We build loading equipment for small turning shops and sell it through regional dealers, who install and service it.
We need a floor-standing two-axis gantry robot that carries workpieces along one line between a lathe and its stations, and lifts and lowers them.

1. Payload is 35 kg, including the gripper. The tool flange faces down and follows ISO 9409-1-63-4-M6. Two air lines and a sensor lead must reach the gripper.
2. Working travel is at least 1.7 m along the line and 550 mm vertically. The flange must come down to 1.7 m above the floor or lower.
3. Speed is at least 120 m/min along the line and 90 m/min vertically. Positions repeat within 0.2 mm.
4. In every position it stays within 3.3 m of length, 0.95 m of depth and 3.9 m of headroom.
5. Total mass is at most 900 kg. Dealers' hoists take 250 kg, so no single lift may exceed that.
6. Floors may be 20 mm out of level between one end and the other.
7. It works two shifts a day in coolant mist and chips. Greasing must not depend on the operator.
8. Loss of power or air must not drop the load. An overrun at full speed must end without damage. A dealer must be able to secure the vertical axis before removing its drive.
9. Our separate cabinet supplies two servo axes at 220 V three-phase, 2 kW together, plus 24 V and air at 6 bar.
10. We plan 100 a year, at a works cost of no more than €12,000 without cabinet and gripper.
11. Our shop turns, welds, saws, laser-cuts, mills, bends and coats. The longest milling table takes 2,440 mm and the press brake 2 m. Regular suppliers cover castings, forgings, extrusions, gears, mouldings, heat treatment, plating and standard drive parts.

## Design

I start with what moves. The payload is 35 kg. I allow 26 kg for the vertical member and 50 kg for the carriage with both drives, so the horizontal axis moves 111 kg and the vertical one 61 kg. Hanging still, the vertical axis needs 61 × 9.81 = 598 N.

**One ram or two stages**

A telescopic arm would save height, but it adds a second set of guides and a belt. A single ram needs its stroke plus the length held in the guides. With 700 mm between buffers it comes out 1,200 mm long, and its top rises to 3.46 m. The brief allows 3.9 m, so the single ram wins on cost.

For the ram I compare a 90 x 90 x 5 steel tube, about 16 kg, with a slotted 90 mm profile in 6063, about 8 kg. The profile also has slots for nuts, cores to tap and a bore for the hoses. Its raw faces aren't straight enough for guides, so both rail seats and the rack's seat are milled 1 mm down in one setting.

**Driving both axes**

A ball screw for the long axis would span about 2.6 m. At 32 mm diameter its critical speed is below 1,000 rpm, while 120 m/min on a 40 mm lead needs 3,000. A belt is cheaper, but on the vertical axis a broken belt drops the load. I use a hardened, ground module 2 helical rack on both axes, with the same 24-tooth pinion in 16MnCr5. It gives 160 mm a turn. Thirty teeth would reach 49 mm below the beam's axis and hit the lower guide block, which begins at 41 mm.

Each axis gets a 1 kW servo motor of 3.18 N m, with 9.54 N m peak, and a planetary reducer.

- **X, 5:1.** Force is 3.18 × 5 × 0.95 / 0.0255 = 590 N rated and 1,780 N peak. The motor's rotor and the reducer's hub add the equivalent of about 12 kg, so peak acceleration is 1,780 / 123 = 14.5 m/s². At 140 m/min the motor turns at 4,375 rpm; its limit is 6,000.
- **Z, 7:1.** Force is 830 N rated and 2,490 N peak, against the 598 N of weight. At 100 m/min the motor again turns at 4,375 rpm. The weight asks 598 × 0.0255 / 7 = 2.2 N m at the motor, and its power-off brake holds 6.5 N m.

The pinions overhang, so I specify reducers with a long nose on two taper roller bearings. At Z peak the tooth load is about 2.7 kN, 50 mm ahead of the front bearing's middle. With the bearings 25 mm apart, the front one sees 2.7 × 75 / 25 = 8 kN, and up to 1 kN more from the helical teeth's thrust, against a static rating of 44 kN.

All guides are size 20 rails with blocks rated 17.8 kN. The ram's axis is 135 mm ahead of the X rail seats, and the rails are 126 mm apart. Z peak force therefore puts 2,490 × 135 / 126 = 2.7 kN on each rail. The ram hangs 48 mm off the carriage's middle, so the nearer of a rail's two blocks takes 66% of that, 1.8 kN, and 0.8 kN of the vertical force.

**Beam and columns**

The beam is a 160 x 160 x 10 tube. With 111 kg at mid-span it sags 0.08 mm (FL³/48EI over 2,560 mm). A 120 mm tube would have no face for rails 126 mm apart.

Rails and rack need straight seats, so flat strips are welded to the tube. After stress relief they are milled in one setting. Our table takes 2,440 mm, so the strips are 2,400 long. At the ends of the working travel the outermost blocks reach 1,159 mm from the middle, still on the strips. Short pads carry on to the beam's ends and are skimmed flush afterwards. The rack's teeth point down, so that chips fall out.

The columns could stand centred under the beam, but then a hanging part would have only 125 mm between the ram's axis and the column's front face. I set them 190 mm back, which makes that 315 mm. The base plates reach 330 mm ahead of the beam's centre, so the ram's weight stays behind their front edges. At X peak force a free-standing 200 x 200 x 8 column bends 0.36 mm at its head, with 890 N on each. A 150 x 150 x 6 tube would bend 1.1 mm.

Each column stands on four M20 studs above an anchored floor plate, and can rise 51 mm from its drawn height. The beam bolts on with M16 studs. A welded portal would be too heavy for one lift.

**Carriage**

The main plates that ride are aluminium. A 25 mm 6061 plate carries the X blocks, two cheeks hold the ram's blocks, and a 15 mm deck on two ribs carries the Z drive. Both drives sit on steel mounts with slotted holes, and a push screw sets the mesh. A 24 V pump feeds eight guide blocks and two foam wheels that grease the teeth.

**Stopping**

Limit sensors trip 80 mm before the X buffers and 40 mm before the Z buffers. A full-speed X overrun carries 330 J. Over those 80 mm and the buffer's 28 mm, less 4 mm before it reacts, the drive takes 1,780 N × 0.104 m = 185 J. The buffer, good for 160 J, is left with 145 J, which is under a tenth to spare on estimated masses. Going down, Z carries 135 J and leaves about 30 J to a 50 J buffer.

A double check valve on the ram keeps the gripper's pressure if the air fails. For service, an M10 screw stowed on the deck goes through the carriage plate into the ram's rack bar. It fits at three heights only, and a drive that fails between them would leave the ram unsecured. So each machine comes with a prop for any height, an M16 threaded rod 1 m long with two nuts. The model's list of pieces leaves them out, so they are ordered and packed separately. It leans into a notched ear on the ram's top plate and is screwed into the deck, and a nut on each side of the ear holds the ram. With the ram fully up, the rod spans 822 mm and buckles at 5 kN, against 598 N of weight. An M10 rod would buckle at 0.67 kN.

**Making it at 100 a year**

Castings would need patterns and still need milling, so the frame is welded from sawn tube and laser-cut S235. Many small plates are laser-cut and drilled, then blackened. Tray, duct and cover are bent from sheet; tray and duct come in two lengths, the longer 1,580 mm, to suit the brake. Milling goes mainly to faces and bores that locate something.

**Cables**

Leads plug into a panel at the foot of the right column, climb inside it, and run through a closed duct and an open tray. A drag chain takes them to the carriage. A second chain takes two hoses and the signal cable to the ram, and they run down its bore. From the panel to the carriage the openings pass the fitted plugs, so a dealer can change a supply lead whole.

**Assembly and service**

Floor plates are anchored first, then the columns are levelled and the beam lowered on and levelled. Rails, rack and stops follow, then tray and duct, then the carriage, and the ram as a bench-built unit. Each drive is also built on the bench, fitted and meshed. Sensors, chains, cables and cover come last.

**Check against the brief**

- Payload 35 kg: met on drive force, brake and guides, with the load centred under the flange. Flange to ISO 9409-1-63-4-M6, with two air ports and a socket: met.
- Working travel: met, 1,940 and 620 mm between limit sensors. Lowest flange: met, 1,549 mm.
- Speed: to be tested. The gearing allows 140 and 100 m/min, but lifting 61 kg at 90 m/min takes 598 × 1.5 / 0.95 = 944 W with the reducer's loss, close to the motor's 1 kW.
- Repeatability: to be tested. Reducer play is 0.04 mm at the rack, and the mesh has 0.1 mm.
- Space: met without the fence, 2.96 m long, 0.82 m deep and 3.46 m high with the ram fully up. That leaves 0.13 m of depth, and whether the limits include the fence is still to be asked.
- Mass: met by estimate, about 800 kg. Heaviest lift: met, a column at about 185 kg; the beam goes up without rails and rack, at about 175 kg.
- Floor 20 mm out: met, by raising one column.
- Two shifts in mist and chips: greasing is automatic, but how long the pump's 250 cm³ lasts has to be worked out, so that dealers refill it in time; life of the open rack and the guides is to be tested.
- Power loss: met at standstill, where the brake holds nearly three times the load's torque; a stop from full speed is to be tested. Air loss: to be tested, since the check valve must not leak. Overrun: to be tested with the drives live; not met if power fails close to an end. Securing Z: met at any height, with the lock screw or the prop.
- Supply: met on ratings, 2 × 1 kW at 220 V, with brake, valve, pump and sensors on 24 V and air parts good for 6 bar. For moments the X motor gives up to 1,780 N × 2.33 m/s / 0.95 = 4.4 kW, and the cabinet has to be checked for that before release.
- Cost: not costed. Welded tube, a stock profile for the ram, and one size of pinion, reducer body and guide for both axes serve it. Parts and shop hours must be priced against the €12,000 before release.

Some weak spots remain. X has no holding brake. If power fails at full speed close to an end, the buffer alone can't take 330 J, and the driver's dynamic brake has to help. Z then brings at least 135 J to its 50 J buffer. With the ram up, the flange is at about 2.17 m and the gripper hangs below it, so dealers must check it against each lathe's roof. At that height it can also strike someone's head.

The model that follows has neither of these changes yet, and both hold up its release:

1. Replace the buffers with shock absorbers that take 330 J on X, and 135 J plus the work of the falling weight on Z, without the drives. Work out the stops for their force; spare travel of 240 and 70 mm leaves room for a longer stroke.
2. Fence the line in, with interlocked gates that stop both axes. This takes floor space and adds cost. Its course and its gates depend on the lathe and the stations, and have to be worked out for each site.

design.py (build123d, millimetres) builds the pieces and their assembly, and ends with product, the parts list, where each made piece names the folder of its shop programs. Its other words: bodies: what moves as one, the first standing still; joins: how the copies of a body hold; joints: a tree, each at 0 in the pose drawn; flexible: thin and springy; stops: copies that meet at the end of a range; loops: pins that close a linkage; couples: gears, screws, belts and cables; cables: drawn only; order: each copy with the way it comes from, and how far; show: about six seconds of the product at work; stands: false if it is held, hung or bolted down; mounted: what a wall, door or bench holds; carries: the load of its use; yearly: how many are made in a year; spec: the ratings, loads, sizes and flows of such a product; drives: what moves each axis; tools: tool points with their payload; unit: two parts of one bought reducer or screw. Part 1 of 5:

FILE: design.py
"""Two-axis floor-standing gantry loader for 35 kg: X runs along the beam, Z is the ram."""

import functools
import math
from collections import namedtuple

from build123d import *


UP, DOWN, LEFT, RIGHT, FRONT, BACK = (0, 0, 1), (0, 0, -1), (-1, 0, 0), (1, 0, 0), (0, -1, 0), (0, 1, 0)
BOTH = (-1, 1)
ON = (Align.CENTER, Align.CENTER, Align.MIN)
UNDER = (Align.CENTER, Align.CENTER, Align.MAX)

# ---------------------------------------------------------------- Screws and their holes
PITCH = {3: 0.5, 4: 0.7, 5: 0.8, 6: 1, 8: 1.25, 10: 1.5, 12: 1.75, 16: 2, 20: 2.5}
CLEARANCE = {3: 3.4, 4: 4.5, 5: 5.5, 6: 6.6, 8: 9, 10: 11}
CAP_HEAD = {3: (5.5, 2.5), 4: (7, 3), 5: (8.5, 4), 6: (10, 5), 8: (13, 6), 10: (16, 8)}  # ISO 4762: head, key
BUTTON_HEAD = {3: (5.7, 1.65, 2), 4: (7.6, 2.2, 2.5), 5: (9.5, 2.75, 3), 6: (10.5, 3.3, 4)}  # ISO 7380: head, height, key
HEX_HEAD = {6: (10, 4), 10: (16, 6.4)}  # ISO 4017, threaded up to the head: flats, height
COUNTERBORE = {5: (10, 5.5), 6: (11, 7), 8: (14, 9)}
WASHER = {8: (8.4, 16, 1.6), 16: (17, 30, 3), 20: (21, 37, 3)}  # ISO 7089
NUT = {5: (8, 4.7), 6: (10, 5.2), 16: (24, 14.8), 20: (30, 18)}  # ISO 4032
THIN_NUT = {12: (18, 6), 16: (24, 8)}  # ISO 4035
SUNK_HEAD = 2.24  # ISO 10642: head over thread
LEAD_IN = 0.5
DOWEL, DOWEL_L, FLANGE_DOWEL_L = 6, 20, 16
DOWEL_SLOT = (8, 6.02)  # of two dowels, one stands in a round hole and one in a milled slot that points at it
RACK_PIN_L, RACK_PIN_WALL, RACK_PIN_SUNK = 30, 1.2, 3  # ISO 8752, 6.4 to 6.7 across until it is driven in
CLINCH_HOLE = 4.2
LUG_W, LUG_T, LUG_L, LUG_TUBE = 9.5, 1.7, 23, 5.5  # ring terminal, 6 mm2, M5

# Like holes that enter a piece at spots and run along way. sink: a counterbore (diameter, depth) or a countersink (diameter, None).
# reach: how deep the tap's drill goes, if it goes on as a passage.
Holes = namedtuple("Holes", "kind d depth way spots through sink pitch reach", defaults=[None])


def drilled(d, depth, way, spots, sink=None):
    return Holes("drill", d, depth, way, list(spots), True, sink, None)


def cleared(m, depth, way, spots):
    return drilled(CLEARANCE[m], depth, way, spots)


def counterbored(m, depth, way, spots, deep=None):
    return drilled(CLEARANCE[m], depth, way, spots, (COUNTERBORE[m][0], deep or COUNTERBORE[m][1]))


def countersunk(m, depth, way, spots):
    return drilled(CLEARANCE[m], depth, way, spots, (SUNK_HEAD * m, None))


def tapped(m, depth, way, spots, through=True, pitch=None, reach=None):
    return Holes("tap", m, depth, way, list(spots), through, None, pitch or PITCH[m], reach)


def reamed(d, depth, way, spots, through=True):
    return Holes("ream", d, depth, way, list(spots), through, None, None)


def pilot(h):
    """The drill that goes before the tap or reamer: its diameter and depth."""
    if h.kind == "tap":
        return round(h.d - h.pitch + 0.01, 1), h.reach or h.depth + (0 if h.through else 3 * h.pitch)
    return (h.d - 0.2, h.depth + (0 if h.through else 1.5)) if h.kind == "ream" else (h.d, h.depth)


def grid(first, second):
    return [(a, b) for a in first for b in second]


def row(pitch, count, middle=0):
    return [middle + (k - (count - 1) / 2) * pitch for k in range(count)]


def ring(circle, count=4, start=45):
    return [(circle / 2 * math.cos(a), circle / 2 * math.sin(a)) for a in (math.radians(start + 360 * k / count) for k in range(count))]


# ---------------------------------------------------------------- Columns (origin: the middle of the tube's foot)
SPAN, COLUMN_Y = 2560, 190
COLUMN, COLUMN_WALL, TUBE_R = 200, 8, 12
PLATE = 20  # floor, base, head and seat plates
BASE_W, BASE_L, BASE_R, BASE_Y, BASE_TOP = 400, 640, 40, -200, 70
STUD, STUD_L, STUD_HOLE = 20, 160, 24
STUDS = grid(row(330, 2), row(580, 2))
ANCHORS, ANCHOR_HOLE = grid(row(330, 2), row(430, 2)), 18  # M16 anchors, 30 mm high at most; a spanner reaches them from the side
DRAIN = 30
GUSSET_T, GUSSET_H, GUSSET_X, GUSSET_TIP, GUSSET_SNIP = 12, 590, 73, 8, 15
FRONT_GUSSET, SIDE_GUSSET, HEAD_GUSSET = 405, 92, (90, 125)
HEAD_W, HEAD_FRONT, HEAD_LAND, HEAD_TOP, HEAD_R = 290, -80, 8, 2215, 6  # behind the beam the plate tapers to the column, and leaves only a land for the weld
HEAD_STUD, HEAD_STUD_L, HEAD_STUD_HOLE = 16, 125, 20
HEAD_STUDS = grid(row(240, 2), row(110, 2))
HEAD_CABLE_HOLE = 100
COLUMN_H = HEAD_TOP - PLATE - BASE_TOP
PANEL, PANEL_T, PANEL_Z, WINDOW, WINDOW_R = (160, 220), 4, 270, (110, 170), 12  # cable window at the back
PANEL_SCREWS = grid(row(138, 2), row(196, 2))
PANEL_PORTS = [(x, z) for z in row(50, 3) for x in row(50, 2)]  # air, Z encoder, Z power, I/O, X power, X encoder
PORT_THREADS, PORT_PLAY, PORT_BACK, PORT_THREAD_L = [12, 16, 25, 16, 25, 16], 0.4, 15, 14
PORT_NUT_M25 = (30, 5)
EARTH_POINTS = [(-50, 470), (0, 470), (45, COLUMN_H - 100), (70, COLUMN_H - 100)]  # for the site's conductor, the panel, the tray and the duct
PANEL_EARTH_Z = 72

COLUMN_HOLES = [tapped(6, COLUMN_WALL, FRONT, [(x, COLUMN / 2, PANEL_Z + z) for x, z in PANEL_SCREWS]),
                tapped(5, COLUMN_WALL, FRONT, [(x, COLUMN / 2, z) for x, z in EARTH_POINTS])]
FLOOR_HOLES = [tapped(STUD, PLATE, DOWN, [(x, y, PLATE) for x, y in STUDS]), drilled(ANCHOR_HOLE, PLATE, DOWN, [(x, y, PLATE) for x, y in ANCHORS])]
PANEL_FIXING = cleared(6, PANEL_T, FRONT, [(x, PANEL_T, z) for x, z in PANEL_SCREWS])
PANEL_PORT_HOLES = [drilled(m + PORT_PLAY, PANEL_T, FRONT, [(x, PANEL_T, z)]) for (x, z), m in zip(PANEL_PORTS, PORT_THREADS)]
PANEL_HOLES = [tapped(5, PANEL_T, FRONT, [(0, PANEL_T, PANEL_EARTH_Z)])]

# ---------------------------------------------------------------- Guides: size 20 profile rail with standard blocks
RAIL_W, RAIL_H, RAIL_WAIST, RAIL_PITCH, RAIL_SINK = 20, 17.5, 14.6, 60, 8.5
GUIDE_H, BLOCK_GAP, BLOCK_W, BLOCK_L, BLOCK_STEEL = 30, 4.6, 44, 77.5, 50.5
BLOCK_SCREWS, BLOCK_THREAD = grid(row(36, 2), row(32, 2)), 6
NIPPLE_L, NIPPLE_DOWN = 6, 3
X_RAIL_L, X_RAIL_SCREWS = 2860, row(RAIL_PITCH, 48)
Z_RAIL_L, Z_RAIL_SCREWS = 1180, row(RAIL_PITCH, 20)

# ---------------------------------------------------------------- Racks and pinions: module 2, helical, 160 mm a turn
MODULE, TEETH, PRESSURE, BACKLASH, ROOT_R = 2, 24, 20, 0.1, 0.7
TOOTH_PITCH = 160 / TEETH
HELIX = math.degrees(math.acos(math.pi * MODULE / TOOTH_PITCH))
PINION_R = TEETH * TOOTH_PITCH / 2 / math.pi
RACK, RACK_L, RACK_HOLE_UP = 24, 800, 8
RACK_PITCH_UP = RACK - MODULE
RACK_SCREWS, RACK_PINS = row(100, 8), row(600, 2)
X_RACKS, X_RACK_X = row(RACK_L, 3), 20  # three lengths, set to pitch with a counter-rack over each joint; they are drawn as one
X_RACK_HOLES, Z_RACK_HOLES = ([counterbored(6, RACK, FRONT, [(r + x, RACK, RACK_HOLE_UP) for r, x in grid(lengths, RACK_SCREWS)]),
                               drilled(DOWEL, RACK, FRONT, [(r + x, RACK, RACK_HOLE_UP) for r, x in grid(lengths, RACK_PINS)])] for lengths in (X_RACKS, [0]))
PINION_L, PINION_FACE, PINION_HUB, PINION_BLEND, PINION_RECESS = 42, RACK, 36, 1, (30, 5)
RETAINER = (28, 5)
WHEEL_TEETH, WHEEL_BORE, WHEEL_STUD, WHEEL_HEAD = 17, 12, (8, 10), (16, 1.5)  # foam wheels that grease the teeth; the axle's head lies flush
WHEEL_R = WHEEL_TEETH * TOOTH_PITCH / 2 / math.pi
AXLE_BORE, AXLE_PORT = 3, 2  # the way for the grease

# ---------------------------------------------------------------- Drives (origin: the reducer's flange, z along the shaft)
REDUCER, REDUCER_L, REDUCER_PILOT, REDUCER_CIRCLE, RING_BORE = 90, 100, 68, 80, 64
NOSE, NOSE_L = 62, 21  # it brings the front bearing up to the pinion
OUTPUT_BEARING, OUTPUT_BEARINGS = (30, 55, 17), (-3, -28)  # two taper roller bearings 32006, back to back: C 35.8 kN, C0 44 kN
SHAFT, SHAFT_SHOULDER, SHAFT_END, KEY, KEY_L, KEY_DEPTH, KEYWAY_TO = 22, 25, 61, 6, 28, 3.5, 13.8
X_RATIO, Z_RATIO = 5, 7
# power, encoder: where each plug lies across the motor, how high its cable runs over the axis, and where it lies along it
Motor = namedtuple("Motor", "frame pilot circle screw stator rotor stack power encoder")
X_MOTOR = Motor(80, 70, 90, 6, 72, 46, 64, (0, 54, -30), (0, 78, -102))  # 2.3 kg cm2, and 3 with the reducer's hub: a ninth of what the loaded X axis puts on it
Z_MOTOR = Motor(100, 95, 115, 8, 92, 60, 38, (-20, 64, -96), (20, 64, -96))  # the flat type: as strong, with room for the brake in the same length
MOTOR_BODY, MOTOR_SHAFT, MOTOR_FLANGE, MOTOR_CAP = 112, (19, 35), 8, (74, 28)
STACK_FROM, COIL_END = -24, 4
MOTOR_NM, MOTOR_PEAK_NM, EFFICIENCY = 3.18, 9.54, 0.95
PLUG_OUT = 20
CLAMP_Z, CLAMP_OFF = -85, 15
MOUNT_T, MOUNT_FLOOR, MOUNT_POCKET, MOUNT_POCKET_R = 12, 5, 70, 6  # the pocket takes the heads of the reducer's screws
TEETH_MID = SHAFT_SHOULDER + PINION_L - PINION_FACE / 2

# ---------------------------------------------------------------- Beam (origin: its middle)
BEAM_L, BEAM, BEAM_WALL, BEAM_Z = 2900, 160, 10, 2345
FACE_Y = -BEAM / 2
STRIP_L, STRIP_T, SHOULDER = 2400, 10, 3  # whole strips, milled in one setting: they carry all that blocks and pinion run over between the limits
END_PAD_L, END_PAD_H, END_PAD_WEB, END_PAD_R = 240, 148, 60, 4  # the stops and the rails' spare ends lie on pads, since the longest table takes 2440
END_PADS = row(STRIP_L + END_PAD_L, 2)
SEAT_STOCK = 3  # milled off all seats once the beam is welded, stress-relieved and straight
SEAT_Y = FACE_Y - STRIP_T
RAIL_Z, RACK_BACK = 63, 39
UPPER_STRIP, LOWER_STRIP = (22, 77), (45, 75)  # their edges, from the beam's middle; the pinion's tips pass 3 mm under the upper one
SEAT = (HEAD_W, BEAM)
CAP_T, CAP_SCREWS = 2, grid(row(110, 2), row(110, 2))
DIAPHRAGM, DIAPHRAGM_T, DIAPHRAGM_R = 139, 10, 16  # its corners clear those of a tube to EN 10210 or EN 10219
X_STROKE, X_TRIP = 2100, 80  # from buffer to buffer; how far before each a limit sensor trips
# From full speed with full load, 330 J, the motor's quick stop takes 185 J and the buffer the rest, within 28 mm.
BUFFER, BUFFER_STUD = (50, 40), (10, 16)
STOP, STOP_Z = (60, 42, 64), 6  # an angle: its foot lies on the beam, and its head carries the buffer
STOP_HEAD, STOP_FOOT, STOP_ROOT_R, BUFFER_OUT = 16, 12, 2, 22
STOP_SCREWS = grid(row(20, 2, 8), row(46, 2, STOP_Z))
DOG, DOG_SCREWS, HOME_DOG = (40, 36, 8), row(22, 2), (780, -16)  # as thick as the passing pinion allows
LIMIT_DOG, LIMIT_DOG_SCREWS = (130, 22, 6), row(90, 2)  # so long that it covers its sensor until the buffer is flat
LIMIT_Y, LIMIT_SCREWS = (-52, -24), row(26, 2)  # limit sensors in the middle of the carriage, dogs under the beam
LIMIT_DOGS = [(s * (X_STROKE / 2 - X_TRIP + LIMIT_DOG[0] / 2), y) for s, y in zip(BOTH, LIMIT_Y)]

# ---------------------------------------------------------------- Tray and duct (origin: under the middle of the floor)
TRAY_L, TRAY_W, TRAY_H, TRAY_T, TRAY_Y, TRAY_Z = 2800, 115, 76, 2, 237.5, 2398
DUCT_W, DUCT_H, DUCT_T, DUCT_Y = 90, 40, 1.5, 375
LIDS, LID_SKIRTS, LID_GAP, LID_SCREWS, LID_SCREW_Z = row(TRAY_L / 2, 2), (11, 28), 0.3, row(800, 2), 21
BRACKETS = (-1120, -470, 180, 1120)
JOINT_GAP, CLIP_SCREWS = 0.4, row(26, 2)
SECTIONS = [(-TRAY_L / 2, BRACKETS[2] - JOINT_GAP / 2), (BRACKETS[2] + JOINT_GAP / 2, TRAY_L / 2)]  # two lengths that suit the brake
BRACKET_W, BRACKET_T, BRACKET_R, BRACKET_L, BRACKET_DROP = 100, 6, 8, 345, 105
BRACKET_SCREWS = grid(row(60, 2), (-48, -85))
CLIP_W, CLIP_T, CLIP_FOOT, CLIP_H, CLIP_HOLE_OUT, CLIP_HOLE_UP = 50, 3, 31, 62, 21, 48
CROSSING_X, CROSSING, CROSSING_Z = 30, (80, 36), 30  # a notch in the duct and a window in the tray, which pass the leads with their plugs on
DUCT_INLET, DUCT_INLET_X = (100, 72), SPAN / 2 - 10
WINDOW_CORNER, TRIM_T, TRIM_LAP = 6, 1, 2.5  # rubber edging in these openings
TRAY_EARTH_X, DUCT_EARTH_X = (SPAN / 2 + x for x, _ in EARTH_POINTS[2:])

# ---------------------------------------------------------------- Drag chains
Chain = namedtuple("Chain", "pitch height width side bar radius bend links")
X_CHAIN = Chain(60, 40, 88, 8, 5, 115, 35, 24)
Z_CHAIN = Chain(40, 30, 62, 7, 4, 62, 43, 19)
X_CHAIN_FIXED, X_CHAIN_MOVING = -130, -140  # the first pin on the tray, the last on the carriage
Z_CHAIN_X, Z_CHAIN_FIXED, Z_CHAIN_MOVING = -146, 400, 760  # the first pin on the carriage, the last on the ram
END_SCREW, FORK_T = 0.7, 3  # the screws lie this part of a pitch from the end link's pin
JOINT_DISC = 0.72  # of a link's height

# Blocks that grip the cables 18 mm behind each end link
Clamp = namedtuple("Clamp", "chain width height cables places screws")
X_CLAMP = Clamp(X_CHAIN, 92, 32, (8, 7, 10, 7, 9, 7), row(11.5, 6), row(78, 2))
Z_CLAMP = Clamp(Z_CHAIN, 62, 24, (6, 5, 6), row(14, 3), row(45, 2))
CLAMP_L, CLAMP_BEHIND = 16, 18


def end_screws(chain):
    return row(chain.width - 2 * chain.side - 20, 2)


# ---------------------------------------------------------------- Carriage (origin: the beam's axis, behind the carriage's middle)
CARRIAGE_X = -918
CARRIAGE_W, CARRIAGE_T, CARRIAGE_LOW, CARRIAGE_TOP = 366, 25, -115, 258
BACK_Y = SEAT_Y - GUIDE_H
FRONT_Y = BACK_Y - CARRIAGE_T
X_BLOCKS = grid(row(300, 2), row(2 * RAIL_Z, 2))
RAM, RAM_L, RAM_X, RAM_Y, RAM_Z = 90, 1200, -48, -225, 2030
RAM_SKIM = 1  # milled off under both rails and off the back, which carries the rack, in one setting
RAM_SEAT = RAM / 2 - RAM_SKIM
Z_RANGE, Z_TRIP = (-490, 210), 40  # from buffer to buffer; how far before each a limit sensor trips
# Each Z buffer has 24 mm to give. From full speed downward with full load, quick stop and buffer together end within that.
SLOT_OFF = 22.5
X_DRIVE = (112, RACK_BACK - RACK_PITCH_UP - PINION_R)
X_WHEEL = (56, RACK_BACK - RACK_PITCH_UP - WHEEL_R)
PINION_WAY, PINION_DROP = NOSE + 2, 5
X_MOUNT, X_MOUNT_SLOTS, SLOT_PLAY = (96, 144), grid(row(68, 2), row(116, 2)), 4
CHEEK_T, CHEEK_D, CHEEK_H, CHEEK_Z, CHEEK_DOWEL_IN = 20, 82, 346, 85, 10
CHEEK_OFF = RAM_SEAT + GUIDE_H
CHEEKS = [RAM_X + s * (CHEEK_OFF + CHEEK_T / 2) for s in BOTH]
Z_BLOCKS, CHEEK_SCREWS, CHEEK_DOWELS, POST_SCREWS = row(250, 2), (-85, -23, 23, 85), row(126, 2), row(108, 2)
DECK_W, DECK_T, DECK_BACK, DECK_WING, DECK_R = 364, 15, 315, (29, -222), 6
DECK_TOP = CARRIAGE_TOP + DECK_T
DECK_SCREWS, DECK_DOWELS = (-110, -50, 85, 150), (-80, 118)
RIB_T, RIB_L, RIB_H, RIB_TIP, RIB_X = 12, 180, 76, 22, 174
RIB_TOP_SCREWS, RIB_FRONT_SCREWS = (50, 120), (-22, -54)
RACK_BAR = (20, 18)
Z_RACK_X, Z_RACK_TOP = SLOT_OFF - RACK_BAR[0] / 2, RAM_L - 5
Z_DRIVE = (RAM_X + Z_RACK_X - RACK / 2 + TEETH_MID, RAM_Y + RAM_SEAT + RACK_PITCH_UP + PINION_R, 328)
Z_MOUNT_FOOT, Z_MOUNT_BACK, Z_MOUNT_HEEL, Z_MOUNT_KNEE, Z_MOUNT_TOP = 65, 128, 30, 92, 40
Z_MOUNT_SLOTS = grid((15, 39), (65, 107))
# The Z mount's foot slides in a way that is milled in the deck, and so stays square to the rack while the mesh is set
WAY_W, WAY_L, WAY_END, WAY_DEEP, WAY_R = Z_MOUNT_FOOT + 0.06, 312, 80, 3, 9
WAY_X, WAY_Z = Z_DRIVE[0] - MOUNT_T + Z_MOUNT_FOOT / 2, DECK_TOP - WAY_DEEP
# For work on the Z drive, a screw goes through the carriage plate into one of three holes in the rack bar and holds the ram
LOCK, LOCK_AT, LOCK_HOLE, LOCK_HOLES, LOCK_STOWED = 10, (RAM_X + SLOT_OFF, 232), 10.5, row(200, 3, 125), (150, 160)
# At any other height, a threaded rod that comes with the machine is screwed into the deck, and its nuts hold an ear of the ram's top plate.
# Rod (M16 x 1000) and nuts are packed loose, and are neither drawn nor listed among the pieces.
PROP, PROP_AT, PROP_NOTCH, PROP_EAR = 16, (-90, -110), 17, (36, 70, 15)  # the ear's width, its length, and how far it reaches past the rod's axis
HOOD_T, HOOD_W, HOOD_TOP, HOOD_ENDS, HOOD_FOOT = 1.5, 76, 73.5, (-20.5, 68), 90  # over the Z pinion and its grease wheel
HOOD_SCREWS = grid(row(36, 2), [81])
PUSH_BLOCK, PUSH_SCREWS, PUSH_UP, PUSH_GAP = (44, 16, 16), row(28, 2), 6, 8
Z_BUFFER, Z_BUFFER_STUD, Z_BUFFER_AT = (30, 40), (8, 10), (-35, 63)
STOP_BAR, STOP_BAR_SCREWS = (25, 30), (-10, 125, 235)
STOP_BAR_ENDS = (RAM_Z - BEAM_Z + Z_BUFFER[1] + Z_RANGE[1], RAM_Z - BEAM_Z + RAM_L - Z_BUFFER[1] + Z_RANGE[0])
# A striker is a tall blade on a spacer, outside the blocks. It meets the buffer, shuts the gap beside the X pinion, and pushes chips off rack and upper rail.
STRIKER_T, STRIKER_GAP, STRIKER_R, STRIKER_SCREWS = 6, 2, 1.5, row(64, 2)
STRIKER_FRONT, STRIKER_KNEE, STRIKER_TIP, STRIKER_TOP = -141, (42, 60), -124, 98
SPACER_H, SPACER_T, SPACER_GAP, SPACER_R = 80, 8, 3, 4  # it backs the blade where the buffer strikes, and is notched round the rack
GUARD, GUARD_Z, GUARD_SCREWS = (216, 12), -83, row(120, 2)  # a square bar that shuts the gap under it
STOP_X = X_STROKE / 2 + CARRIAGE_W / 2 + SPACER_T + STRIKER_T + BUFFER[1] + STOP[0] / 2
COVER_T, COVER_R, COVER_FRONT, COVER_BACK, COVER_LOW, COVER_TOP = 1.5, 6, -340, -122, -130, 270
COVER_SCREWS, COVER_WINDOW, COVER_NOTCH = (-100, 110, 220), 88, (36, 96)
SENSOR, SENSOR_L, LONG_SENSOR_L, SENSOR_GAP, HOME_X = 12, 50, 75, 2, -165
LEAD_ON, LEAD_BEHIND, LEAD_OUT = 8, 11, 24  # the angled plug of a sensor's lead: its thread, and where the cable leaves it
LIMIT_PLATE, LIMIT_T = (46, -8), 5  # width and back edge
POST_T, POST_ENDS, POST_LEGS = 4, (15, 575), (28, 40)
Z_SENSORS = (95, 215, 60)  # upper limit, lower limit, and home, which trips 35 mm under the upper limit and says that the ram is up
CHAIN_PAD, CHAIN_PAD_X = (68, 98, TRAY_Z + TRAY_T + 2 * X_CHAIN.radius - BEAM_Z - DECK_TOP), -84
CHAIN_STAY_T, CHAIN_STAY_Z, CHAIN_STAY_SCREWS = 8, (165, 262, 382), [(-160, 180), (-160, 220)]
BOX, BOX_T, BOX_R, BOX_POST, BOX_X, BOX_Z = (128, 94, 60), 4, 5, 11, 115, 207  # sealed junction box
BOX_SCREWS, BOX_THREAD, BOX_LID_SCREWS, GASKET = row(70, 2), 9, grid(row(118, 2), row(84, 2)), 2
GLANDS, GLAND_H = grid(row(23, 5), (-25, -49)), 22
BOARD, BOARD_T, BOARD_Z, BOARD_UP, BOARD_SCREWS = (114, 66), 1.6, 2, 14, grid(row(104, 2), row(56, 2))
BOARD_INLET, BOARD_PLUGS, PLUG_H = (-8, 20), [(x, -6) for x in row(12.4, 9)], 9  # the twelve-core plug, and the nine that it serves
CABLE_SLOT, CABLE_SLOT_R = (112, 103, 84, 34), 10  # middle and size
VALVE, VALVE_AT, VALVE_SCREWS = (60, 18, 27), (-142, 160), grid(row(16, 2), [-9])
VALVE_OUTLETS, VALVE_FITTING, VALVE_PLUG = row(19, 2), 15, (55, 38.5)
PUMP, PUMP_Z, PUMP_SCREWS, PUMP_OUTLETS = (110, 28, 36), 168, row(98, 2), row(10, 10)
GREASE_X = [RAM_X + s * (CHEEK_OFF - NIPPLE_DOWN) for s in BOTH]
GREASE_Z, WHEEL_LINE_Z, HOME_CABLE_Z = (122, 108), 100, 112
# The lines to the lower X blocks pass the rack in a groove, under a keeper; all four X block lines are clipped
GROOVE, GROOVE_Z, GROOVE_DEEP, GROOVE_R = (16, 140), 20, 5, 6
KEEPER, KEEPER_T, KEEPER_SCREWS = (40, 70), 2, grid(row(28, 2), row(56, 2))
LINE, LINE_CLIPS = 4, grid(row(130, 2), row(2 * RAIL_Z, 2))
P_CLIP_W, P_CLIP_T, P_CLIP_BEND, P_CLIP_HOLE, P_CLIP_SCREW, P_CLIP_END = 10, 1.2, 1, 4.4, 10, 15
DECK_SLOT, DECK_SLOTS, HOSE_SLOT = (44, 78), [(-18, TRAY_Y), (89, -62)], (Z_CHAIN_X, -108, 40, 20)  # for cables
DECK_CLAMP = (92, 110)  # it holds the cables up under the deck
DECK_GREASE = (-82, Z_DRIVE[1] + PINION_R + WHEEL_R)

# ---------------------------------------------------------------- Ram (origin: the middle of the profile's lower end)
SLOT, SLOT_LIP, SLOT_ROOM, SLOT_DEEP, CORE = 10, 4.5, 20, 13.5, 6.8  # 45 series, slot 10
CORES = grid(row(2 * SLOT_OFF, 2), row(2 * SLOT_OFF, 2))
SEAT_LIP, RAIL_SEAT_FROM = SLOT_LIP - RAM_SKIM, SLOT_OFF - RAIL_W / 2
SLOT_BAR, RACK_NUT_BAR_L = (15, 6), RACK_L - 10
RACK_BAR_SCREWS = [x + 25 for x in RACK_SCREWS]
END_PLATE, END_PLATE_Y, END_PLATE_R, TOP_T, TOOL_T = (120, 128), 14, 8, 12, 15
FLANGE, FLANGE_T, TOOL_CIRCLE, TOOL_RECESS = 80, 16, 63, (40, 6)  # ISO 9409-1-63-4-M6, with its pin hole along the beam
FLANGE_SPIGOT, FLANGE_PLAY, FLANGE_SCREWS, FLANGE_DOWEL_IN = (30, 3), 0.02, grid(row(20, 2), row(56, 2)), 10
TOOL_PORTS = grid([20], row(16, 2))  # the hoses' fittings; drillings lead on to two M5 ports in the right edge
TOOL_POCKET, TOOL_POCKET_Y, TOOL_POCKET_DEEP = (8, 22), -28, 11  # leads the signal cable to its socket in the front edge
CLEAT, CLEAT_SCREW = (12, 30, 36), 24
CLEAT_TIES = grid(row(RAM + CLEAT[0], 2), [-SLOT_OFF])
Z_DOGS = [z - s * LIMIT_DOG[0] / 2 - (RAM_Z - BEAM_Z + end - s * Z_TRIP) for s, z, end in zip((1, -1), Z_SENSORS, Z_RANGE[::-1])]  # on the right side
CHAIN_ARM_T, CHAIN_ARM_Z, CHAIN_ARM_H, CHAIN_ARM_LEG, CHAIN_ARM_SCREWS = 5, 720, 56, 39, row(30, 2)
# The tool's lines go into the ram's front, away from the guides, by way of a clamp and the valve that holds the grip
HOSE_HOLES, HOSE_HOLE, RAM_WALL, RAM_CLAMP_Z = [(-4, 250), (0, 400), (4, 230)], 10, 3.5, 435
CHECK_VALVE, CHECK_VALVE_Z = (56, 30, 36), 350

# ---------------------------------------------------------------- Holes of the machined pieces
SEAT_HOLES = [tapped(HEAD_STUD, PLATE, UP, [(x, y, 0) for x, y in HEAD_STUDS])]
BEAM_HOLES = [
    tapped(8, BEAM_WALL, FRONT, [(b + x, BEAM / 2, TRAY_Z - BEAM_Z + z) for b in BRACKETS for x, z in BRACKET_SCREWS]),
    tapped(5, BEAM_WALL, BACK, [(HOME_DOG[0] + x, FACE_Y, HOME_DOG[1]) for x in DOG_SCREWS]),
    tapped(8, BEAM_WALL, BACK, [(s * (STOP_X + x), FACE_Y, z) for s in BOTH for x, z in STOP_SCREWS]),
    tapped(5, BEAM_WALL, UP, [(d + x, y, -BEAM / 2) for d, y in LIMIT_DOGS for x in LIMIT_DOG_SCREWS])]
STRIP_RAIL_SCREWS = row(RAIL_PITCH, STRIP_L // RAIL_PITCH)
X_RACK_SCREWS, X_RACK_PINS = ([X_RACK_X + x for x, _, _ in h.spots] for h in X_RACK_HOLES)
UPPER_STRIP_HOLES = [
    tapped(5, STRIP_T, BACK, [(x, -STRIP_T, RAIL_Z) for x in STRIP_RAIL_SCREWS]),
    tapped(6, STRIP_T, BACK, [(x, -STRIP_T, RACK_BACK - RACK_HOLE_UP) for x in X_RACK_SCREWS]),
    drilled(DOWEL, STRIP_T, BACK, [(x, -STRIP_T, RACK_BACK - RACK_HOLE_UP) for x in X_RACK_PINS])]
LOWER_STRIP_HOLES = [tapped(5, STRIP_T, BACK, [(x, -STRIP_T, -RAIL_Z) for x in STRIP_RAIL_SCREWS])]
END_PAD_HOLES = [[
    tapped(5, STRIP_T, BACK, [(x, -STRIP_T, z) for x, z in grid(row(RAIL_PITCH, END_PAD_L // RAIL_PITCH), row(2 * RAIL_Z, 2))]),
    tapped(8, STRIP_T, BACK, [(s * (STOP_X + x) - at, -STRIP_T, z) for x, z in STOP_SCREWS])] for s, at in zip(BOTH, END_PADS)]
STOP_HOLES = [cleared(8, STOP_FOOT, BACK, [(x, -STOP_FOOT, z - STOP_Z) for x, z in STOP_SCREWS]), tapped(10, STOP_HEAD, RIGHT, [(-STOP[0] / 2, -BUFFER_OUT, 0)])]
DIAPHRAGM_HOLES = [tapped(6, DIAPHRAGM_T, DOWN, [(x, y, 0) for x, y in CAP_SCREWS])]
CAP_FIXING = cleared(6, CAP_T, DOWN, [(x, y, CAP_T) for x, y in CAP_SCREWS])
DOG_HOLES, LIMIT_DOG_HOLES = ([countersunk(5, size[2], DOWN, [(x, 0, size[2]) for x in screws])] for size, screws in ((DOG, DOG_SCREWS), (LIMIT_DOG, LIMIT_DOG_SCREWS)))
BRACKET_FIXING = cleared(8, BRACKET_T, FRONT, [(x, BRACKET_T, z) for x, z in BRACKET_SCREWS])
BRACKET_HOLES = [tapped(5, BRACKET_T, DOWN, [(x, y - BEAM / 2, 0) for x, y in grid([0], row(TRAY_W + 2 * CLIP_HOLE_OUT, 2, TRAY_Y)) + grid(CLIP_SCREWS, [DUCT_Y])])]
CLIP_FIXING = [cleared(5, CLIP_T, DOWN, [(0, CLIP_HOLE_OUT, CLIP_T)]), cleared(5, CLIP_T, FRONT, [(x, CLIP_T, CLIP_HOLE_UP) for x in CLIP_SCREWS])]
X_FIXED_SCREWS = [(X_CHAIN_FIXED + END_SCREW * X_CHAIN.pitch, y) for y in end_screws(X_CHAIN)]
X_MOVING_SCREWS = [(X_CHAIN_MOVING + END_SCREW * X_CHAIN.pitch, TRAY_Y + y) for y in end_screws(X_CHAIN)]
SECTION_SCREWS = [[b + x for b, x in grid(BRACKETS, CLIP_SCREWS) if start < b + x < stop] for start, stop in SECTIONS]
X_FIXED_CLAMP, X_MOVING_CLAMP = (pin + X_CHAIN.pitch + CLAMP_BEHIND for pin in (X_CHAIN_FIXED, X_CHAIN_MOVING))
Z_FIXED_CLAMP, Z_MOVING_CLAMP = (pin - Z_CHAIN.pitch - CLAMP_BEHIND for pin in (Z_CHAIN_FIXED, Z_CHAIN_MOVING))
PAD_SCREWS = X_MOVING_SCREWS + [(X_MOVING_CLAMP, TRAY_Y + y) for y in X_CLAMP.screws]
DUCT_FIXING = [cleared(5, DUCT_T, DOWN, [(x, 0, DUCT_T) for x in screws]) for screws in SECTION_SCREWS]
DUCT_NUTS = [drilled(CLINCH_HOLE, DUCT_T, BACK, [(at + x, DUCT_W / 2 - DUCT_T, LID_SCREW_Z) for at, x in grid(LIDS, LID_SCREWS) if start < at + x < stop]) for start, stop in SECTIONS]
LID_FIXING = cleared(3, DUCT_T, FRONT, [(x, DUCT_W / 2 + DUCT_T, LID_SCREW_Z) for x in LID_SCREWS])

X_PUSH = (X_DRIVE[0], X_DRIVE[1] - X_MOUNT[1] / 2 - PUSH_GAP - PUSH_BLOCK[1] / 2)
Z_PUSH = (Z_DRIVE[0] + Z_MOUNT_SLOTS[0][0], Z_DRIVE[1] + Z_MOUNT_BACK + PUSH_GAP + PUSH_BLOCK[1] / 2)
EDGE_Y = BACK_Y - CARRIAGE_T / 2
X_BLOCK_FIXING = counterbored(5, CARRIAGE_T, BACK, [(x + a, FRONT_Y, z + b) for x, z in X_BLOCKS for a, b in BLOCK_SCREWS])
RIB_FIXING = counterbored(6, CARRIAGE_T, BACK, [(s * RIB_X, FRONT_Y, CARRIAGE_TOP + z) for s in BOTH for z in RIB_FRONT_SCREWS])
# Only the left cheek is dowelled. The right one floats 0.5 mm each way on its screws, and is set to the ram's true width.
CHEEK_DOWEL_HOLES = reamed(DOWEL, 11, BACK, [(CHEEKS[0], FRONT_Y, CHEEK_Z + z) for z in CHEEK_DOWELS], False)
DECK_DOWEL_HOLES = reamed(DOWEL, 11, DOWN, [(x, EDGE_Y, CARRIAGE_TOP) for x in DECK_DOWELS], False)
BOX_FIXING = counterbored(5, CARRIAGE_T, FRONT, [(BOX_X + x, BACK_Y, BOX_Z) for x in BOX_SCREWS], 8)
CARRIAGE_HOLES = [
    X_BLOCK_FIXING, RIB_FIXING, BOX_FIXING, CHEEK_DOWEL_HOLES, DECK_DOWEL_HOLES,
    tapped(8, CARRIAGE_T, BACK, [(x, FRONT_Y, CHEEK_Z + z) for x in CHEEKS for z in CHEEK_SCREWS]
           + [(X_DRIVE[0] + x, FRONT_Y, X_DRIVE[1] + z) for x, z in X_MOUNT_SLOTS]
           + [(RAM_X + Z_BUFFER_AT[0], FRONT_Y, z) for z in STOP_BAR_SCREWS] + [(X_WHEEL[0], FRONT_Y, X_WHEEL[1])]),
    tapped(5, 14, BACK, [(X_PUSH[0] + x, FRONT_Y, X_PUSH[1]) for x in PUSH_SCREWS] + [(x, FRONT_Y, z) for x, z in CHAIN_STAY_SCREWS], False),
    tapped(LOCK, CARRIAGE_T, BACK, [(LOCK_AT[0], FRONT_Y, LOCK_AT[1])]),
    tapped(SENSOR, CARRIAGE_T, BACK, [(HOME_X, FRONT_Y, HOME_DOG[1])], pitch=1),
    drilled(6.6, CARRIAGE_T, BACK, [(x, FRONT_Y, z) for x, z in (*grid(GREASE_X, GREASE_Z), (X_WHEEL[0], WHEEL_LINE_Z), (HOME_X, HOME_CABLE_Z))]),
    tapped(5, 14, FRONT, [(x, BACK_Y, PUMP_Z) for x in PUMP_SCREWS] + [(x, BACK_Y, GUARD_Z) for x in GUARD_SCREWS], False),
    tapped(3, 9, FRONT, [(VALVE_AT[0] + x, BACK_Y, VALVE_AT[1] + z) for x, z in VALVE_SCREWS], False),
    tapped(4, 10, FRONT, [(x, BACK_Y, GROOVE_Z + z) for x, z in KEEPER_SCREWS] + [(x, BACK_Y, z + P_CLIP_SCREW) for x, z in LINE_CLIPS], False),
    tapped(6, 16, DOWN, [(x, EDGE_Y, CARRIAGE_TOP) for x in DECK_SCREWS], False),
    tapped(5, 12, UP, [(x, EDGE_Y, CARRIAGE_LOW) for x in LIMIT_SCREWS], False),
    *[tapped(5, 11, (-s, 0, 0), [(s * CARRIAGE_W / 2, EDGE_Y, z) for z in COVER_SCREWS], False) for s in BOTH],
    *[tapped(5, 12, (-s, 0, 0), [(s * CARRIAGE_W / 2, EDGE_Y, z) for z in STRIKER_SCREWS], False) for s in BOTH]]
STRIKER_HOLES = [cleared(5, STRIKER_T, DOWN, [(EDGE_Y, z, STRIKER_T) for z in STRIKER_SCREWS])]
SPACER_HOLES = [cleared(5, SPACER_T, DOWN, [(EDGE_Y, z, SPACER_T) for z in STRIKER_SCREWS])]
GUARD_HOLES = [cleared(5, GUARD[1], DOWN, [(x, 0, GUARD[1]) for x in GUARD_SCREWS])]
KEEPER_FIXING = cleared(4, KEEPER_T, DOWN, [(x, y, KEEPER_T) for x, y in KEEPER_SCREWS])
Z_BLOCK_Y = RAM_Y + SLOT_OFF - FRONT_Y
CHEEK_HOLES = [
    counterbored(5, CHEEK_T, LEFT, [(CHEEK_T / 2, Z_BLOCK_Y + b, z + a) for z in Z_BLOCKS for a, b in BLOCK_SCREWS]),
    counterbored(8, CHEEK_D, BACK, [(0, -CHEEK_D, z) for z in CHEEK_SCREWS], 18),
    tapped(5, 12, BACK, [(0, -CHEEK_D, z) for z in POST_SCREWS], False),
    reamed(DOWEL, CHEEK_DOWEL_IN, FRONT, [(0, 0, CHEEK_DOWELS[0])], False)]
POST_X = -CHEEK_T / 2 - 6
POST_HOLES = [cleared(5, POST_T, BACK, [(0, -POST_T, CHEEK_Z + z) for z in POST_SCREWS]),
              drilled(SENSOR + 0.5, POST_T, RIGHT, [(POST_X, RAM_Y - SLOT_OFF - FRONT_Y + CHEEK_D, z) for z in Z_SENSORS])]
RIB_HOLES = [tapped(6, 16, DOWN, [(0, y, 0) for y in RIB_TOP_SCREWS], False), tapped(6, 15, BACK, [(0, 0, z) for z in RIB_FRONT_SCREWS], False)]
DECK_HOLES = [
    counterbored(6, DECK_T, DOWN, [(x, EDGE_Y, DECK_T) for x in DECK_SCREWS] + [(s * RIB_X, BACK_Y + y, DECK_T) for s in BOTH for y in RIB_TOP_SCREWS]),
    reamed(DOWEL, DECK_T, DOWN, [(DECK_DOWELS[0], EDGE_Y, DECK_T)]),
    tapped(8, DECK_T - WAY_DEEP, DOWN, [(Z_DRIVE[0] + x, Z_DRIVE[1] + y, DECK_T - WAY_DEEP) for x, y in Z_MOUNT_SLOTS]),
    tapped(5, DECK_T - WAY_DEEP, DOWN, [(Z_PUSH[0] + x, Z_PUSH[1], DECK_T - WAY_DEEP) for x in PUSH_SCREWS]),
    tapped(5, DECK_T, DOWN, [(x, y, DECK_T) for x, y in PAD_SCREWS + [(DECK_CLAMP[0] + x, DECK_CLAMP[1]) for x in X_CLAMP.screws]]),
    tapped(LOCK, DECK_T, DOWN, [(*LOCK_STOWED, DECK_T)]),
    tapped(PROP, DECK_T, DOWN, [(*PROP_AT, DECK_T)]),
    drilled(6.6, DECK_T, DOWN, [(*DECK_GREASE, DECK_T)])]
STOP_BAR_HOLES = [counterbored(8, STOP_BAR[1], BACK, [(0, -STOP_BAR[1], z) for z in STOP_BAR_SCREWS])]
PUSH_HOLES = [counterbored(5, PUSH_BLOCK[2], DOWN, [(x, 0, PUSH_BLOCK[2]) for x in PUSH_SCREWS]), tapped(6, PUSH_BLOCK[1], FRONT, [(0, PUSH_BLOCK[1] / 2, PUSH_UP)])]
REDUCER_FIXING = cleared(6, MOUNT_FLOOR, DOWN, [(x, y, MOUNT_FLOOR) for x, y in ring(REDUCER_CIRCLE)])
Z_MOUNT_HOLES = [REDUCER_FIXING, tapped(8, MOUNT_T, DOWN, [(0, PINION_R + WHEEL_R, MOUNT_T)]), tapped(5, MOUNT_T, DOWN, [(x, y, MOUNT_T) for x, y in HOOD_SCREWS])]
HOOD_FIXING = cleared(5, HOOD_T, DOWN, [(x, y, MOUNT_T + HOOD_T) for x, y in HOOD_SCREWS])
Z_FIXED_SCREWS = [(Z_CHAIN_X + x, Z_CHAIN_FIXED - END_SCREW * Z_CHAIN.pitch) for x in end_screws(Z_CHAIN)]
CHAIN_PAD_HOLES = [cleared(5, CHAIN_PAD[2], UP, [(x - CHAIN_PAD_X, y - TRAY_Y, 0) for x, y in PAD_SCREWS])]
CHAIN_STAY_HOLES = [cleared(5, CHAIN_STAY_T, BACK, [(x, -CHAIN_STAY_T, z) for x, z in CHAIN_STAY_SCREWS]),
                    tapped(5, CHAIN_STAY_T, BACK, [(x, -CHAIN_STAY_T, z) for x, z in Z_FIXED_SCREWS + [(Z_CHAIN_X + x, Z_FIXED_CLAMP) for x in Z_CLAMP.screws]])]
CHAIN_ARM_Y = FRONT_Y - 2 * Z_CHAIN.radius - RAM_Y
Z_MOVING_SCREWS = grid(end_screws(Z_CHAIN), [Z_CHAIN_MOVING - END_SCREW * Z_CHAIN.pitch]) + grid(Z_CLAMP.screws, [Z_MOVING_CLAMP])
CHAIN_ARM_HOLES = [tapped(5, CHAIN_ARM_T, FRONT, [(Z_CHAIN_X - RAM_X + x, CHAIN_ARM_Y, z) for x, z in Z_MOVING_SCREWS])]
CHAIN_ARM_FIXING = cleared(5, CHAIN_ARM_T, RIGHT, [(-RAM / 2 - CHAIN_ARM_T, -SLOT_OFF, CHAIN_ARM_Z + z) for z in CHAIN_ARM_SCREWS])

RAM_HOLES = [
    tapped(8, 24, UP, [(x, y, 0) for x, y in CORES], False), tapped(8, 24, DOWN, [(x, y, RAM_L) for x, y in CORES], False),
    drilled(HOSE_HOLE, RAM_WALL + 1, BACK, [(x, -RAM / 2, z) for x, z in HOSE_HOLES])]
RAIL_NUT_HOLES = [tapped(5, SLOT_BAR[1], DOWN, [(x, 0, 0) for x in Z_RAIL_SCREWS])]
RACK_NUT_HOLES = [tapped(6, SLOT_BAR[1], DOWN, [(x, 0, 0) for x in RACK_BAR_SCREWS])]
RACK_BAR_HOLES = [
    counterbored(6, RACK_BAR[1], DOWN, [(x, 0, RACK_BAR[1]) for x in RACK_BAR_SCREWS], 8.5),
    tapped(6, RACK_BAR[0], FRONT, [(x, RACK_BAR[0] / 2, RACK_HOLE_UP) for x in RACK_SCREWS]),
    drilled(DOWEL, RACK_BAR[0], FRONT, [(x, RACK_BAR[0] / 2, RACK_HOLE_UP) for x in RACK_PINS]),
    drilled(LOCK_HOLE, RACK_BAR[1], DOWN, [(x, 0, RACK_BAR[1]) for x in LOCK_HOLES])]
TOP_PLATE_HOLES = [cleared(8, TOP_T, DOWN, [(x, y, TOP_T) for x, y in CORES]), tapped(8, TOP_T, DOWN, [(*Z_BUFFER_AT, TOP_T)]),
                   cleared(5, TOP_T, DOWN, [(x, y, TOP_T) for x, y in CLEAT_TIES])]
TOOL_PLATE_HOLES = [
    counterbored(8, TOOL_T, UP, [(x, y, -TOOL_T) for x, y in CORES]),
    tapped(6, TOOL_T, UP, [(x, y, -TOOL_T) for x, y in FLANGE_SCREWS]),
    reamed(DOWEL, FLANGE_DOWEL_IN, UP, [(TOOL_CIRCLE / 2, 0, -TOOL_T)], False),
    tapped(8, TOOL_T, UP, [(*Z_BUFFER_AT, -TOOL_T)]),
    counterbored(5, TOOL_T, UP, [(x, y, -TOOL_T) for x, y in CLEAT_TIES])]
AIR_INLETS = tapped(5, 6, DOWN, [(x, y, 0) for x, y in TOOL_PORTS], False)
AIR_OUTLETS = tapped(5, 8, LEFT, [(END_PLATE[0] / 2, y, -TOOL_T / 2) for _, y in TOOL_PORTS], False, reach=END_PLATE[0] / 2 - TOOL_PORTS[0][0])
TOOL_SOCKET_HOLE = tapped(10, 13, BACK, [(0, END_PLATE_Y - END_PLATE[1] / 2, -TOOL_T / 2)], False, 0.75)
# The dowel that clocks the flange stands in the top of the standard's pin hole, and leaves 10 mm of it to the tool.
FLANGE_HOLES = [
    counterbored(6, FLANGE_T, UP, [(x, y, -FLANGE_T) for x, y in FLANGE_SCREWS]),
    tapped(6, FLANGE_T, UP, [(x, y, -FLANGE_T) for x, y in ring(TOOL_CIRCLE)]),
    reamed(DOWEL, FLANGE_T, UP, [(TOOL_CIRCLE / 2, 0, -FLANGE_T)])]
CHECK_VALVE_FIXING = cleared(5, CHECK_VALVE[1], BACK, [(x, -CHECK_VALVE[1], 0) for x in row(2 * SLOT_OFF, 2)])
CLEAT_HOLES = [counterbored(5, CLEAT[0], DOWN, [(CLEAT_SCREW, 0, CLEAT[0])], 7.5), tapped(5, 12, RIGHT, [(0, 0, CLEAT[0] / 2)], False)]


# ================================================================ Features that many pieces share
def facing(point, way, across=None):
    """The place at point whose z runs along way."""
    return Plane(origin=point, x_dir=across, z_dir=way).location


def turned(profile):
    """A body of revolution about z, from (radius, z) corners."""
    with BuildPart() as body:
        with BuildSketch(Plane.XZ):
            Polygon(*profile, align=None)
        revolve(axis=Axis.Z)
    return body.part


def sink(*sets):
    """Cuts sets of holes into the piece that is being built."""
    for h in sets:
        drill, deep = pilot(h)
        profile = [(0, 0), (h.d / 2, 0), (h.d / 2, h.depth)] + [(drill / 2, h.depth), (drill / 2, deep)] * (not h.through) + [(0, deep)]
        if h.sink:
            wide, low = h.sink
            profile[1:2] = [(wide / 2, 0), (wide / 2, low), (h.d / 2, low)] if low else [(wide / 2, 0), (h.d / 2, (wide - h.d) / 2)]
        tool = turned(profile)
        add([facing(spot, h.way) * tool for spot in h.spots], mode=Mode.SUBTRACT)


def folded(corners, thickness, radius):
    """The section of a bent sheet, from the corners of its middle line and its inner radius."""
    with BuildSketch() as section:
        with BuildLine():
            FilletPolyline(*corners, radius=radius + thickness / 2)
        trace(line_width=thickness)
    return section.sketch


def channel(width, left, right, thickness, radius):
    """A U with its outside on y = 0 and legs left and right high."""
    x = (width - thickness) / 2
    return folded([(-x, left), (-x, thickness / 2), (x, thickness / 2), (x, right)], thickness, radius)


def square_tube(size, wall):
    with BuildSketch() as section:
        RectangleRounded(size, size, TUBE_R)
        RectangleRounded(size - 2 * wall, size - 2 * wall, TUBE_R - wall, mode=Mode.SUBTRACT)
    return section.sketch


def toothed(teeth, backlash, hand):
    """A helical wheel about z = 0, with a tooth on +x in its middle plane; hand 1 is right-handed."""
    r = teeth * TOOTH_PITCH / 2 / math.pi
    angle = math.atan(math.tan(math.radians(PRESSURE)) / math.cos(math.radians(HELIX)))
    base, root, tip = r * math.cos(angle), r - 1.25 * MODULE, r + MODULE
    twist = math.degrees(hand * PINION_FACE * math.tan(math.radians(HELIX)) / r)

    def flank(radius, k, side):
        roll = math.acos(min(1, base / radius))
        half = (TOOTH_PITCH - backlash) / 4 / r + math.tan(angle) - angle - math.tan(roll) + roll
        turn = 2 * math.pi * k / teeth + side * half
        return radius * math.cos(turn), radius * math.sin(turn)

    radii = [base + (tip - base) * f for f in (0, 0.1, 0.3, 0.6, 1)]
    with BuildSketch() as section:
        with BuildLine():
            for k in range(teeth):
                Spline(*[flank(q, k, -1) for q in radii])
                Line(flank(tip, k, -1), flank(tip, k, 1))
                Spline(*[flank(q, k, 1) for q in radii])
                Polyline(flank(base, k, 1), flank(root, k, 1), flank(root, k + 1, -1), flank(base, k + 1, -1))
        make_face()
        fillet([v for v in section.vertices() if math.hypot(v.X, v.Y) < root + 0.01], ROOT_R)
    start = Location((0, 0, -PINION_FACE / 2), (0, 0, -twist / 2)) * section.sketch.face()
    return Solid.extrude_linear_with_rotation(start, (0, 0, -PINION_FACE / 2), (0, 0, PINION_FACE), twist)


# ================================================================ Columns
def make_floor_plate():
    with BuildPart() as plate:
        with BuildSketch():
            RectangleRounded(BASE_W, BASE_L, BASE_R)
        extrude(amount=PLATE)
        sink(*FLOOR_HOLES)
    return plate.part

def make_base_plate():
    with BuildPart() as plate:
        with BuildSketch():
            RectangleRounded(BASE_W, BASE_L, BASE_R)
            with Locations(*STUDS):
                Circle(STUD_HOLE / 2, mode=Mode.SUBTRACT)
            with Locations((0, -BASE_Y)):
                Circle(DRAIN / 2, mode=Mode.SUBTRACT)
        extrude(amount=PLATE)
    return plate.part


def make_column_tube():
    with BuildPart() as tube:
        extrude(square_tube(COLUMN, COLUMN_WALL), amount=COLUMN_H)
        with BuildSketch(Plane.XZ.offset(-COLUMN / 2)):
            with Locations((0, PANEL_Z)):
                RectangleRounded(*WINDOW, WINDOW_R)
        extrude(amount=COLUMN_WALL, mode=Mode.SUBTRACT)
        sink(*COLUMN_HOLES)
    return tube.part


def gusset(foot, height):
    """A triangle with blunt tips; its corner is snipped to clear the tube's weld."""
    with BuildPart() as plate:
        with BuildSketch():
            Polygon((GUSSET_SNIP, 0), (foot, 0), (foot, GUSSET_TIP), (GUSSET_TIP, height), (0, height), (0, GUSSET_SNIP), align=None)
        extrude(amount=GUSSET_T / 2, both=True)
    return plate.part


def make_front_gusset():
    return gusset(FRONT_GUSSET, GUSSET_H)


def make_side_gusset():
    return gusset(SIDE_GUSSET, GUSSET_H)


def make_head_gusset():
    return gusset(*HEAD_GUSSET)


def make_head_plate():
    neck = COLUMN / 2 + HEAD_LAND
    side = [(HEAD_W / 2, HEAD_FRONT), (HEAD_W / 2, -HEAD_FRONT), (neck, COLUMN_Y + neck)]
    with BuildPart() as plate:
        with BuildSketch() as outline:
            Polygon(*side, *[(-x, y) for x, y in side[::-1]], align=None)
            fillet(outline.vertices(), HEAD_R)
            with Locations(*HEAD_STUDS):
                Circle(HEAD_STUD_HOLE / 2, mode=Mode.SUBTRACT)
            with Locations((0, COLUMN_Y)):
                Circle(HEAD_CABLE_HOLE / 2, mode=Mode.SUBTRACT)
        extrude(amount=PLATE)
    return plate.part


def panel(*holes):
    with BuildPart() as plate:
        with BuildSketch(Plane.XZ):
            RectangleRounded(*PANEL, 8)
        extrude(amount=-PANEL_T)
        sink(PANEL_FIXING, *holes)
    return plate.part


def make_socket_panel():
    return panel(*PANEL_PORT_HOLES, *PANEL_HOLES)


def make_blank_panel():
    return panel()


# ================================================================ Beam
def make_beam_tube():
    with BuildPart() as tube:
        extrude(Plane.YZ * square_tube(BEAM, BEAM_WALL), amount=BEAM_L / 2, both=True)
        sink(*BEAM_HOLES)
    return tube.part


def strip(edges, shoulder, holes):
    """A seat on the beam's face, with a raised shoulder that rail and rack are set against."""
    with BuildPart() as bar:
        with BuildSketch(Plane.YZ):
            with Locations((0, min(edges))):
                Rectangle(STRIP_T, max(edges) - min(edges), align=(Align.MAX, Align.MIN))
            with Locations((0, min(shoulder))):
                Rectangle(STRIP_T + SHOULDER, max(shoulder) - min(shoulder), align=(Align.MAX, Align.MIN))
        extrude(amount=STRIP_L / 2, both=True)
        sink(*holes)
    return bar.part


def make_upper_strip():
    return strip(UPPER_STRIP, (RACK_BACK, RAIL_Z - RAIL_W / 2), UPPER_STRIP_HOLES)


def make_lower_strip():
    return strip([-z for z in LOWER_STRIP], (-LOWER_STRIP[0], RAIL_W / 2 - RAIL_Z), LOWER_STRIP_HOLES)


def end_pad(holes=(), thickness=STRIP_T):
    """It carries on both strips to the beam's end, and its web takes the stop."""
    with BuildPart() as pad:
        with BuildSketch(Plane.XZ):
            Rectangle(END_PAD_L, END_PAD_H)
            with Locations(*grid(row(END_PAD_L + END_PAD_WEB, 2), [(UPPER_STRIP[0] - LOWER_STRIP[0]) / 2])):
                RectangleRounded(END_PAD_L, UPPER_STRIP[0] + LOWER_STRIP[0], END_PAD_R, mode=Mode.SUBTRACT)
        extrude(amount=thickness)
        sink(*holes)
    return pad.part


def make_end_pad_left():
    return end_pad(END_PAD_HOLES[0])


def make_end_pad_right():
    return end_pad(END_PAD_HOLES[1])


def make_beam_seat():
    with BuildPart() as plate:
        with BuildSketch():
            RectangleRounded(*SEAT, HEAD_R)
        extrude(amount=PLATE)
        sink(*SEAT_HOLES)
    return plate.part


def make_diaphragm():
    with BuildPart() as plate:
        with BuildSketch():
            with Locations((BEAM / 2 - BEAM_WALL,) * 2):  # it is set against two walls, and has 1 mm to spare at the others
                RectangleRounded(DIAPHRAGM, DIAPHRAGM, DIAPHRAGM_R, align=Align.MAX)
            Circle(DRAIN / 2, mode=Mode.SUBTRACT)
        extrude(amount=-DIAPHRAGM_T)
        sink(*DIAPHRAGM_HOLES)
    return plate.part


def make_end_cap():
    with BuildPart() as cap:
        with BuildSketch():
            RectangleRounded(BEAM, BEAM, TUBE_R)
        extrude(amount=CAP_T)
        sink(CAP_FIXING)
    return cap.part


def make_stop_block():
    (long, deep, high), root = STOP, (STOP_HEAD - STOP[0] / 2, -STOP_FOOT)
    with BuildPart() as block:
        with BuildSketch() as section:
            Polygon((-long / 2, 0), (-long / 2, -deep), (root[0], -deep), root, (long / 2, -STOP_FOOT), (long / 2, 0), align=None)
            fillet(section.vertices().sort_by_distance(root)[0], STOP_ROOT_R)
        extrude(amount=high / 2, both=True)
        sink(*STOP_HOLES)
    return block.part


def dog(size, holes):
    with BuildPart() as plate:
        with BuildSketch():
            RectangleRounded(*size[:2], 4)
        extrude(amount=size[2])
        sink(*holes)
    return plate.part


def make_dog():
    return dog(DOG, DOG_HOLES)


def make_limit_dog():
    return dog(LIMIT_DOG, LIMIT_DOG_HOLES)


# ================================================================ Tray and duct
def make_tray_bracket():
    with BuildPart() as bracket:
        t = BRACKET_T
        extrude(Plane.YZ * folded([(t / 2, -BRACKET_DROP), (t / 2, -t / 2), (BRACKET_L, -t / 2)], t, BRACKET_R), amount=BRACKET_W / 2, both=True)
        sink(BRACKET_FIXING, *BRACKET_HOLES)
    return bracket.part


def make_tray_clip():
    with BuildPart() as clip:
        t = CLIP_T
        extrude(Plane.YZ * folded([(t / 2, CLIP_H), (t / 2, t / 2), (CLIP_FOOT, t / 2)], t, t), amount=CLIP_W / 2, both=True)
        sink(*CLIP_FIXING)
    return clip.part


def trough(side, width, high, thickness):
    start, stop = SECTIONS[side]
    return extrude(Plane.YZ.offset(start) * channel(width, high, high, thickness, thickness), amount=stop - start, dir=RIGHT, mode=Mode.PRIVATE)


def crossing():
    with BuildSketch(Plane.XZ) as window:
        with Locations((CROSSING_X, CROSSING_Z)):
            RectangleRounded(*CROSSING, WINDOW_CORNER)
    return window.sketch


def make_tray_left():
    with BuildPart() as tray:
        add(trough(0, TRAY_W, TRAY_H, TRAY_T))
        extrude(crossing(), amount=TRAY_W, dir=BACK, mode=Mode.SUBTRACT)
        sink(cleared(5, TRAY_W, BACK, [(x, -TRAY_W / 2, CLIP_HOLE_UP) for x in SECTION_SCREWS[0]]),
             cleared(5, TRAY_T, UP, [(x, y, 0) for x, y in X_FIXED_SCREWS + grid([X_FIXED_CLAMP], X_CLAMP.screws)]))
    return tray.part


def make_tray_right():
    with BuildPart() as tray:
        add(trough(1, TRAY_W, TRAY_H, TRAY_T))
        sink(cleared(5, TRAY_W, BACK, [(x, -TRAY_W / 2, CLIP_HOLE_UP) for x in SECTION_SCREWS[1]]), cleared(5, TRAY_T, UP, [(TRAY_EARTH_X, 0, 0)]))
    return tray.part


def make_duct_left():
    with BuildPart() as duct:
        add(trough(0, DUCT_W, DUCT_H, DUCT_T))
        extrude(crossing(), amount=DUCT_W, dir=FRONT, mode=Mode.SUBTRACT)
        sink(DUCT_FIXING[0], DUCT_NUTS[0])
    return duct.part


def make_duct_right():
    with BuildPart() as duct:
        add(trough(1, DUCT_W, DUCT_H, DUCT_T))
        with BuildSketch():
            with Locations((DUCT_INLET_X, 0)):
                RectangleRounded(*DUCT_INLET, WINDOW_CORNER)
        extrude(amount=DUCT_T, mode=Mode.SUBTRACT)
        sink(DUCT_FIXING[1], DUCT_NUTS[1], cleared(5, DUCT_T, UP, [(DUCT_EARTH_X, 0, 0)]))
    return duct.part
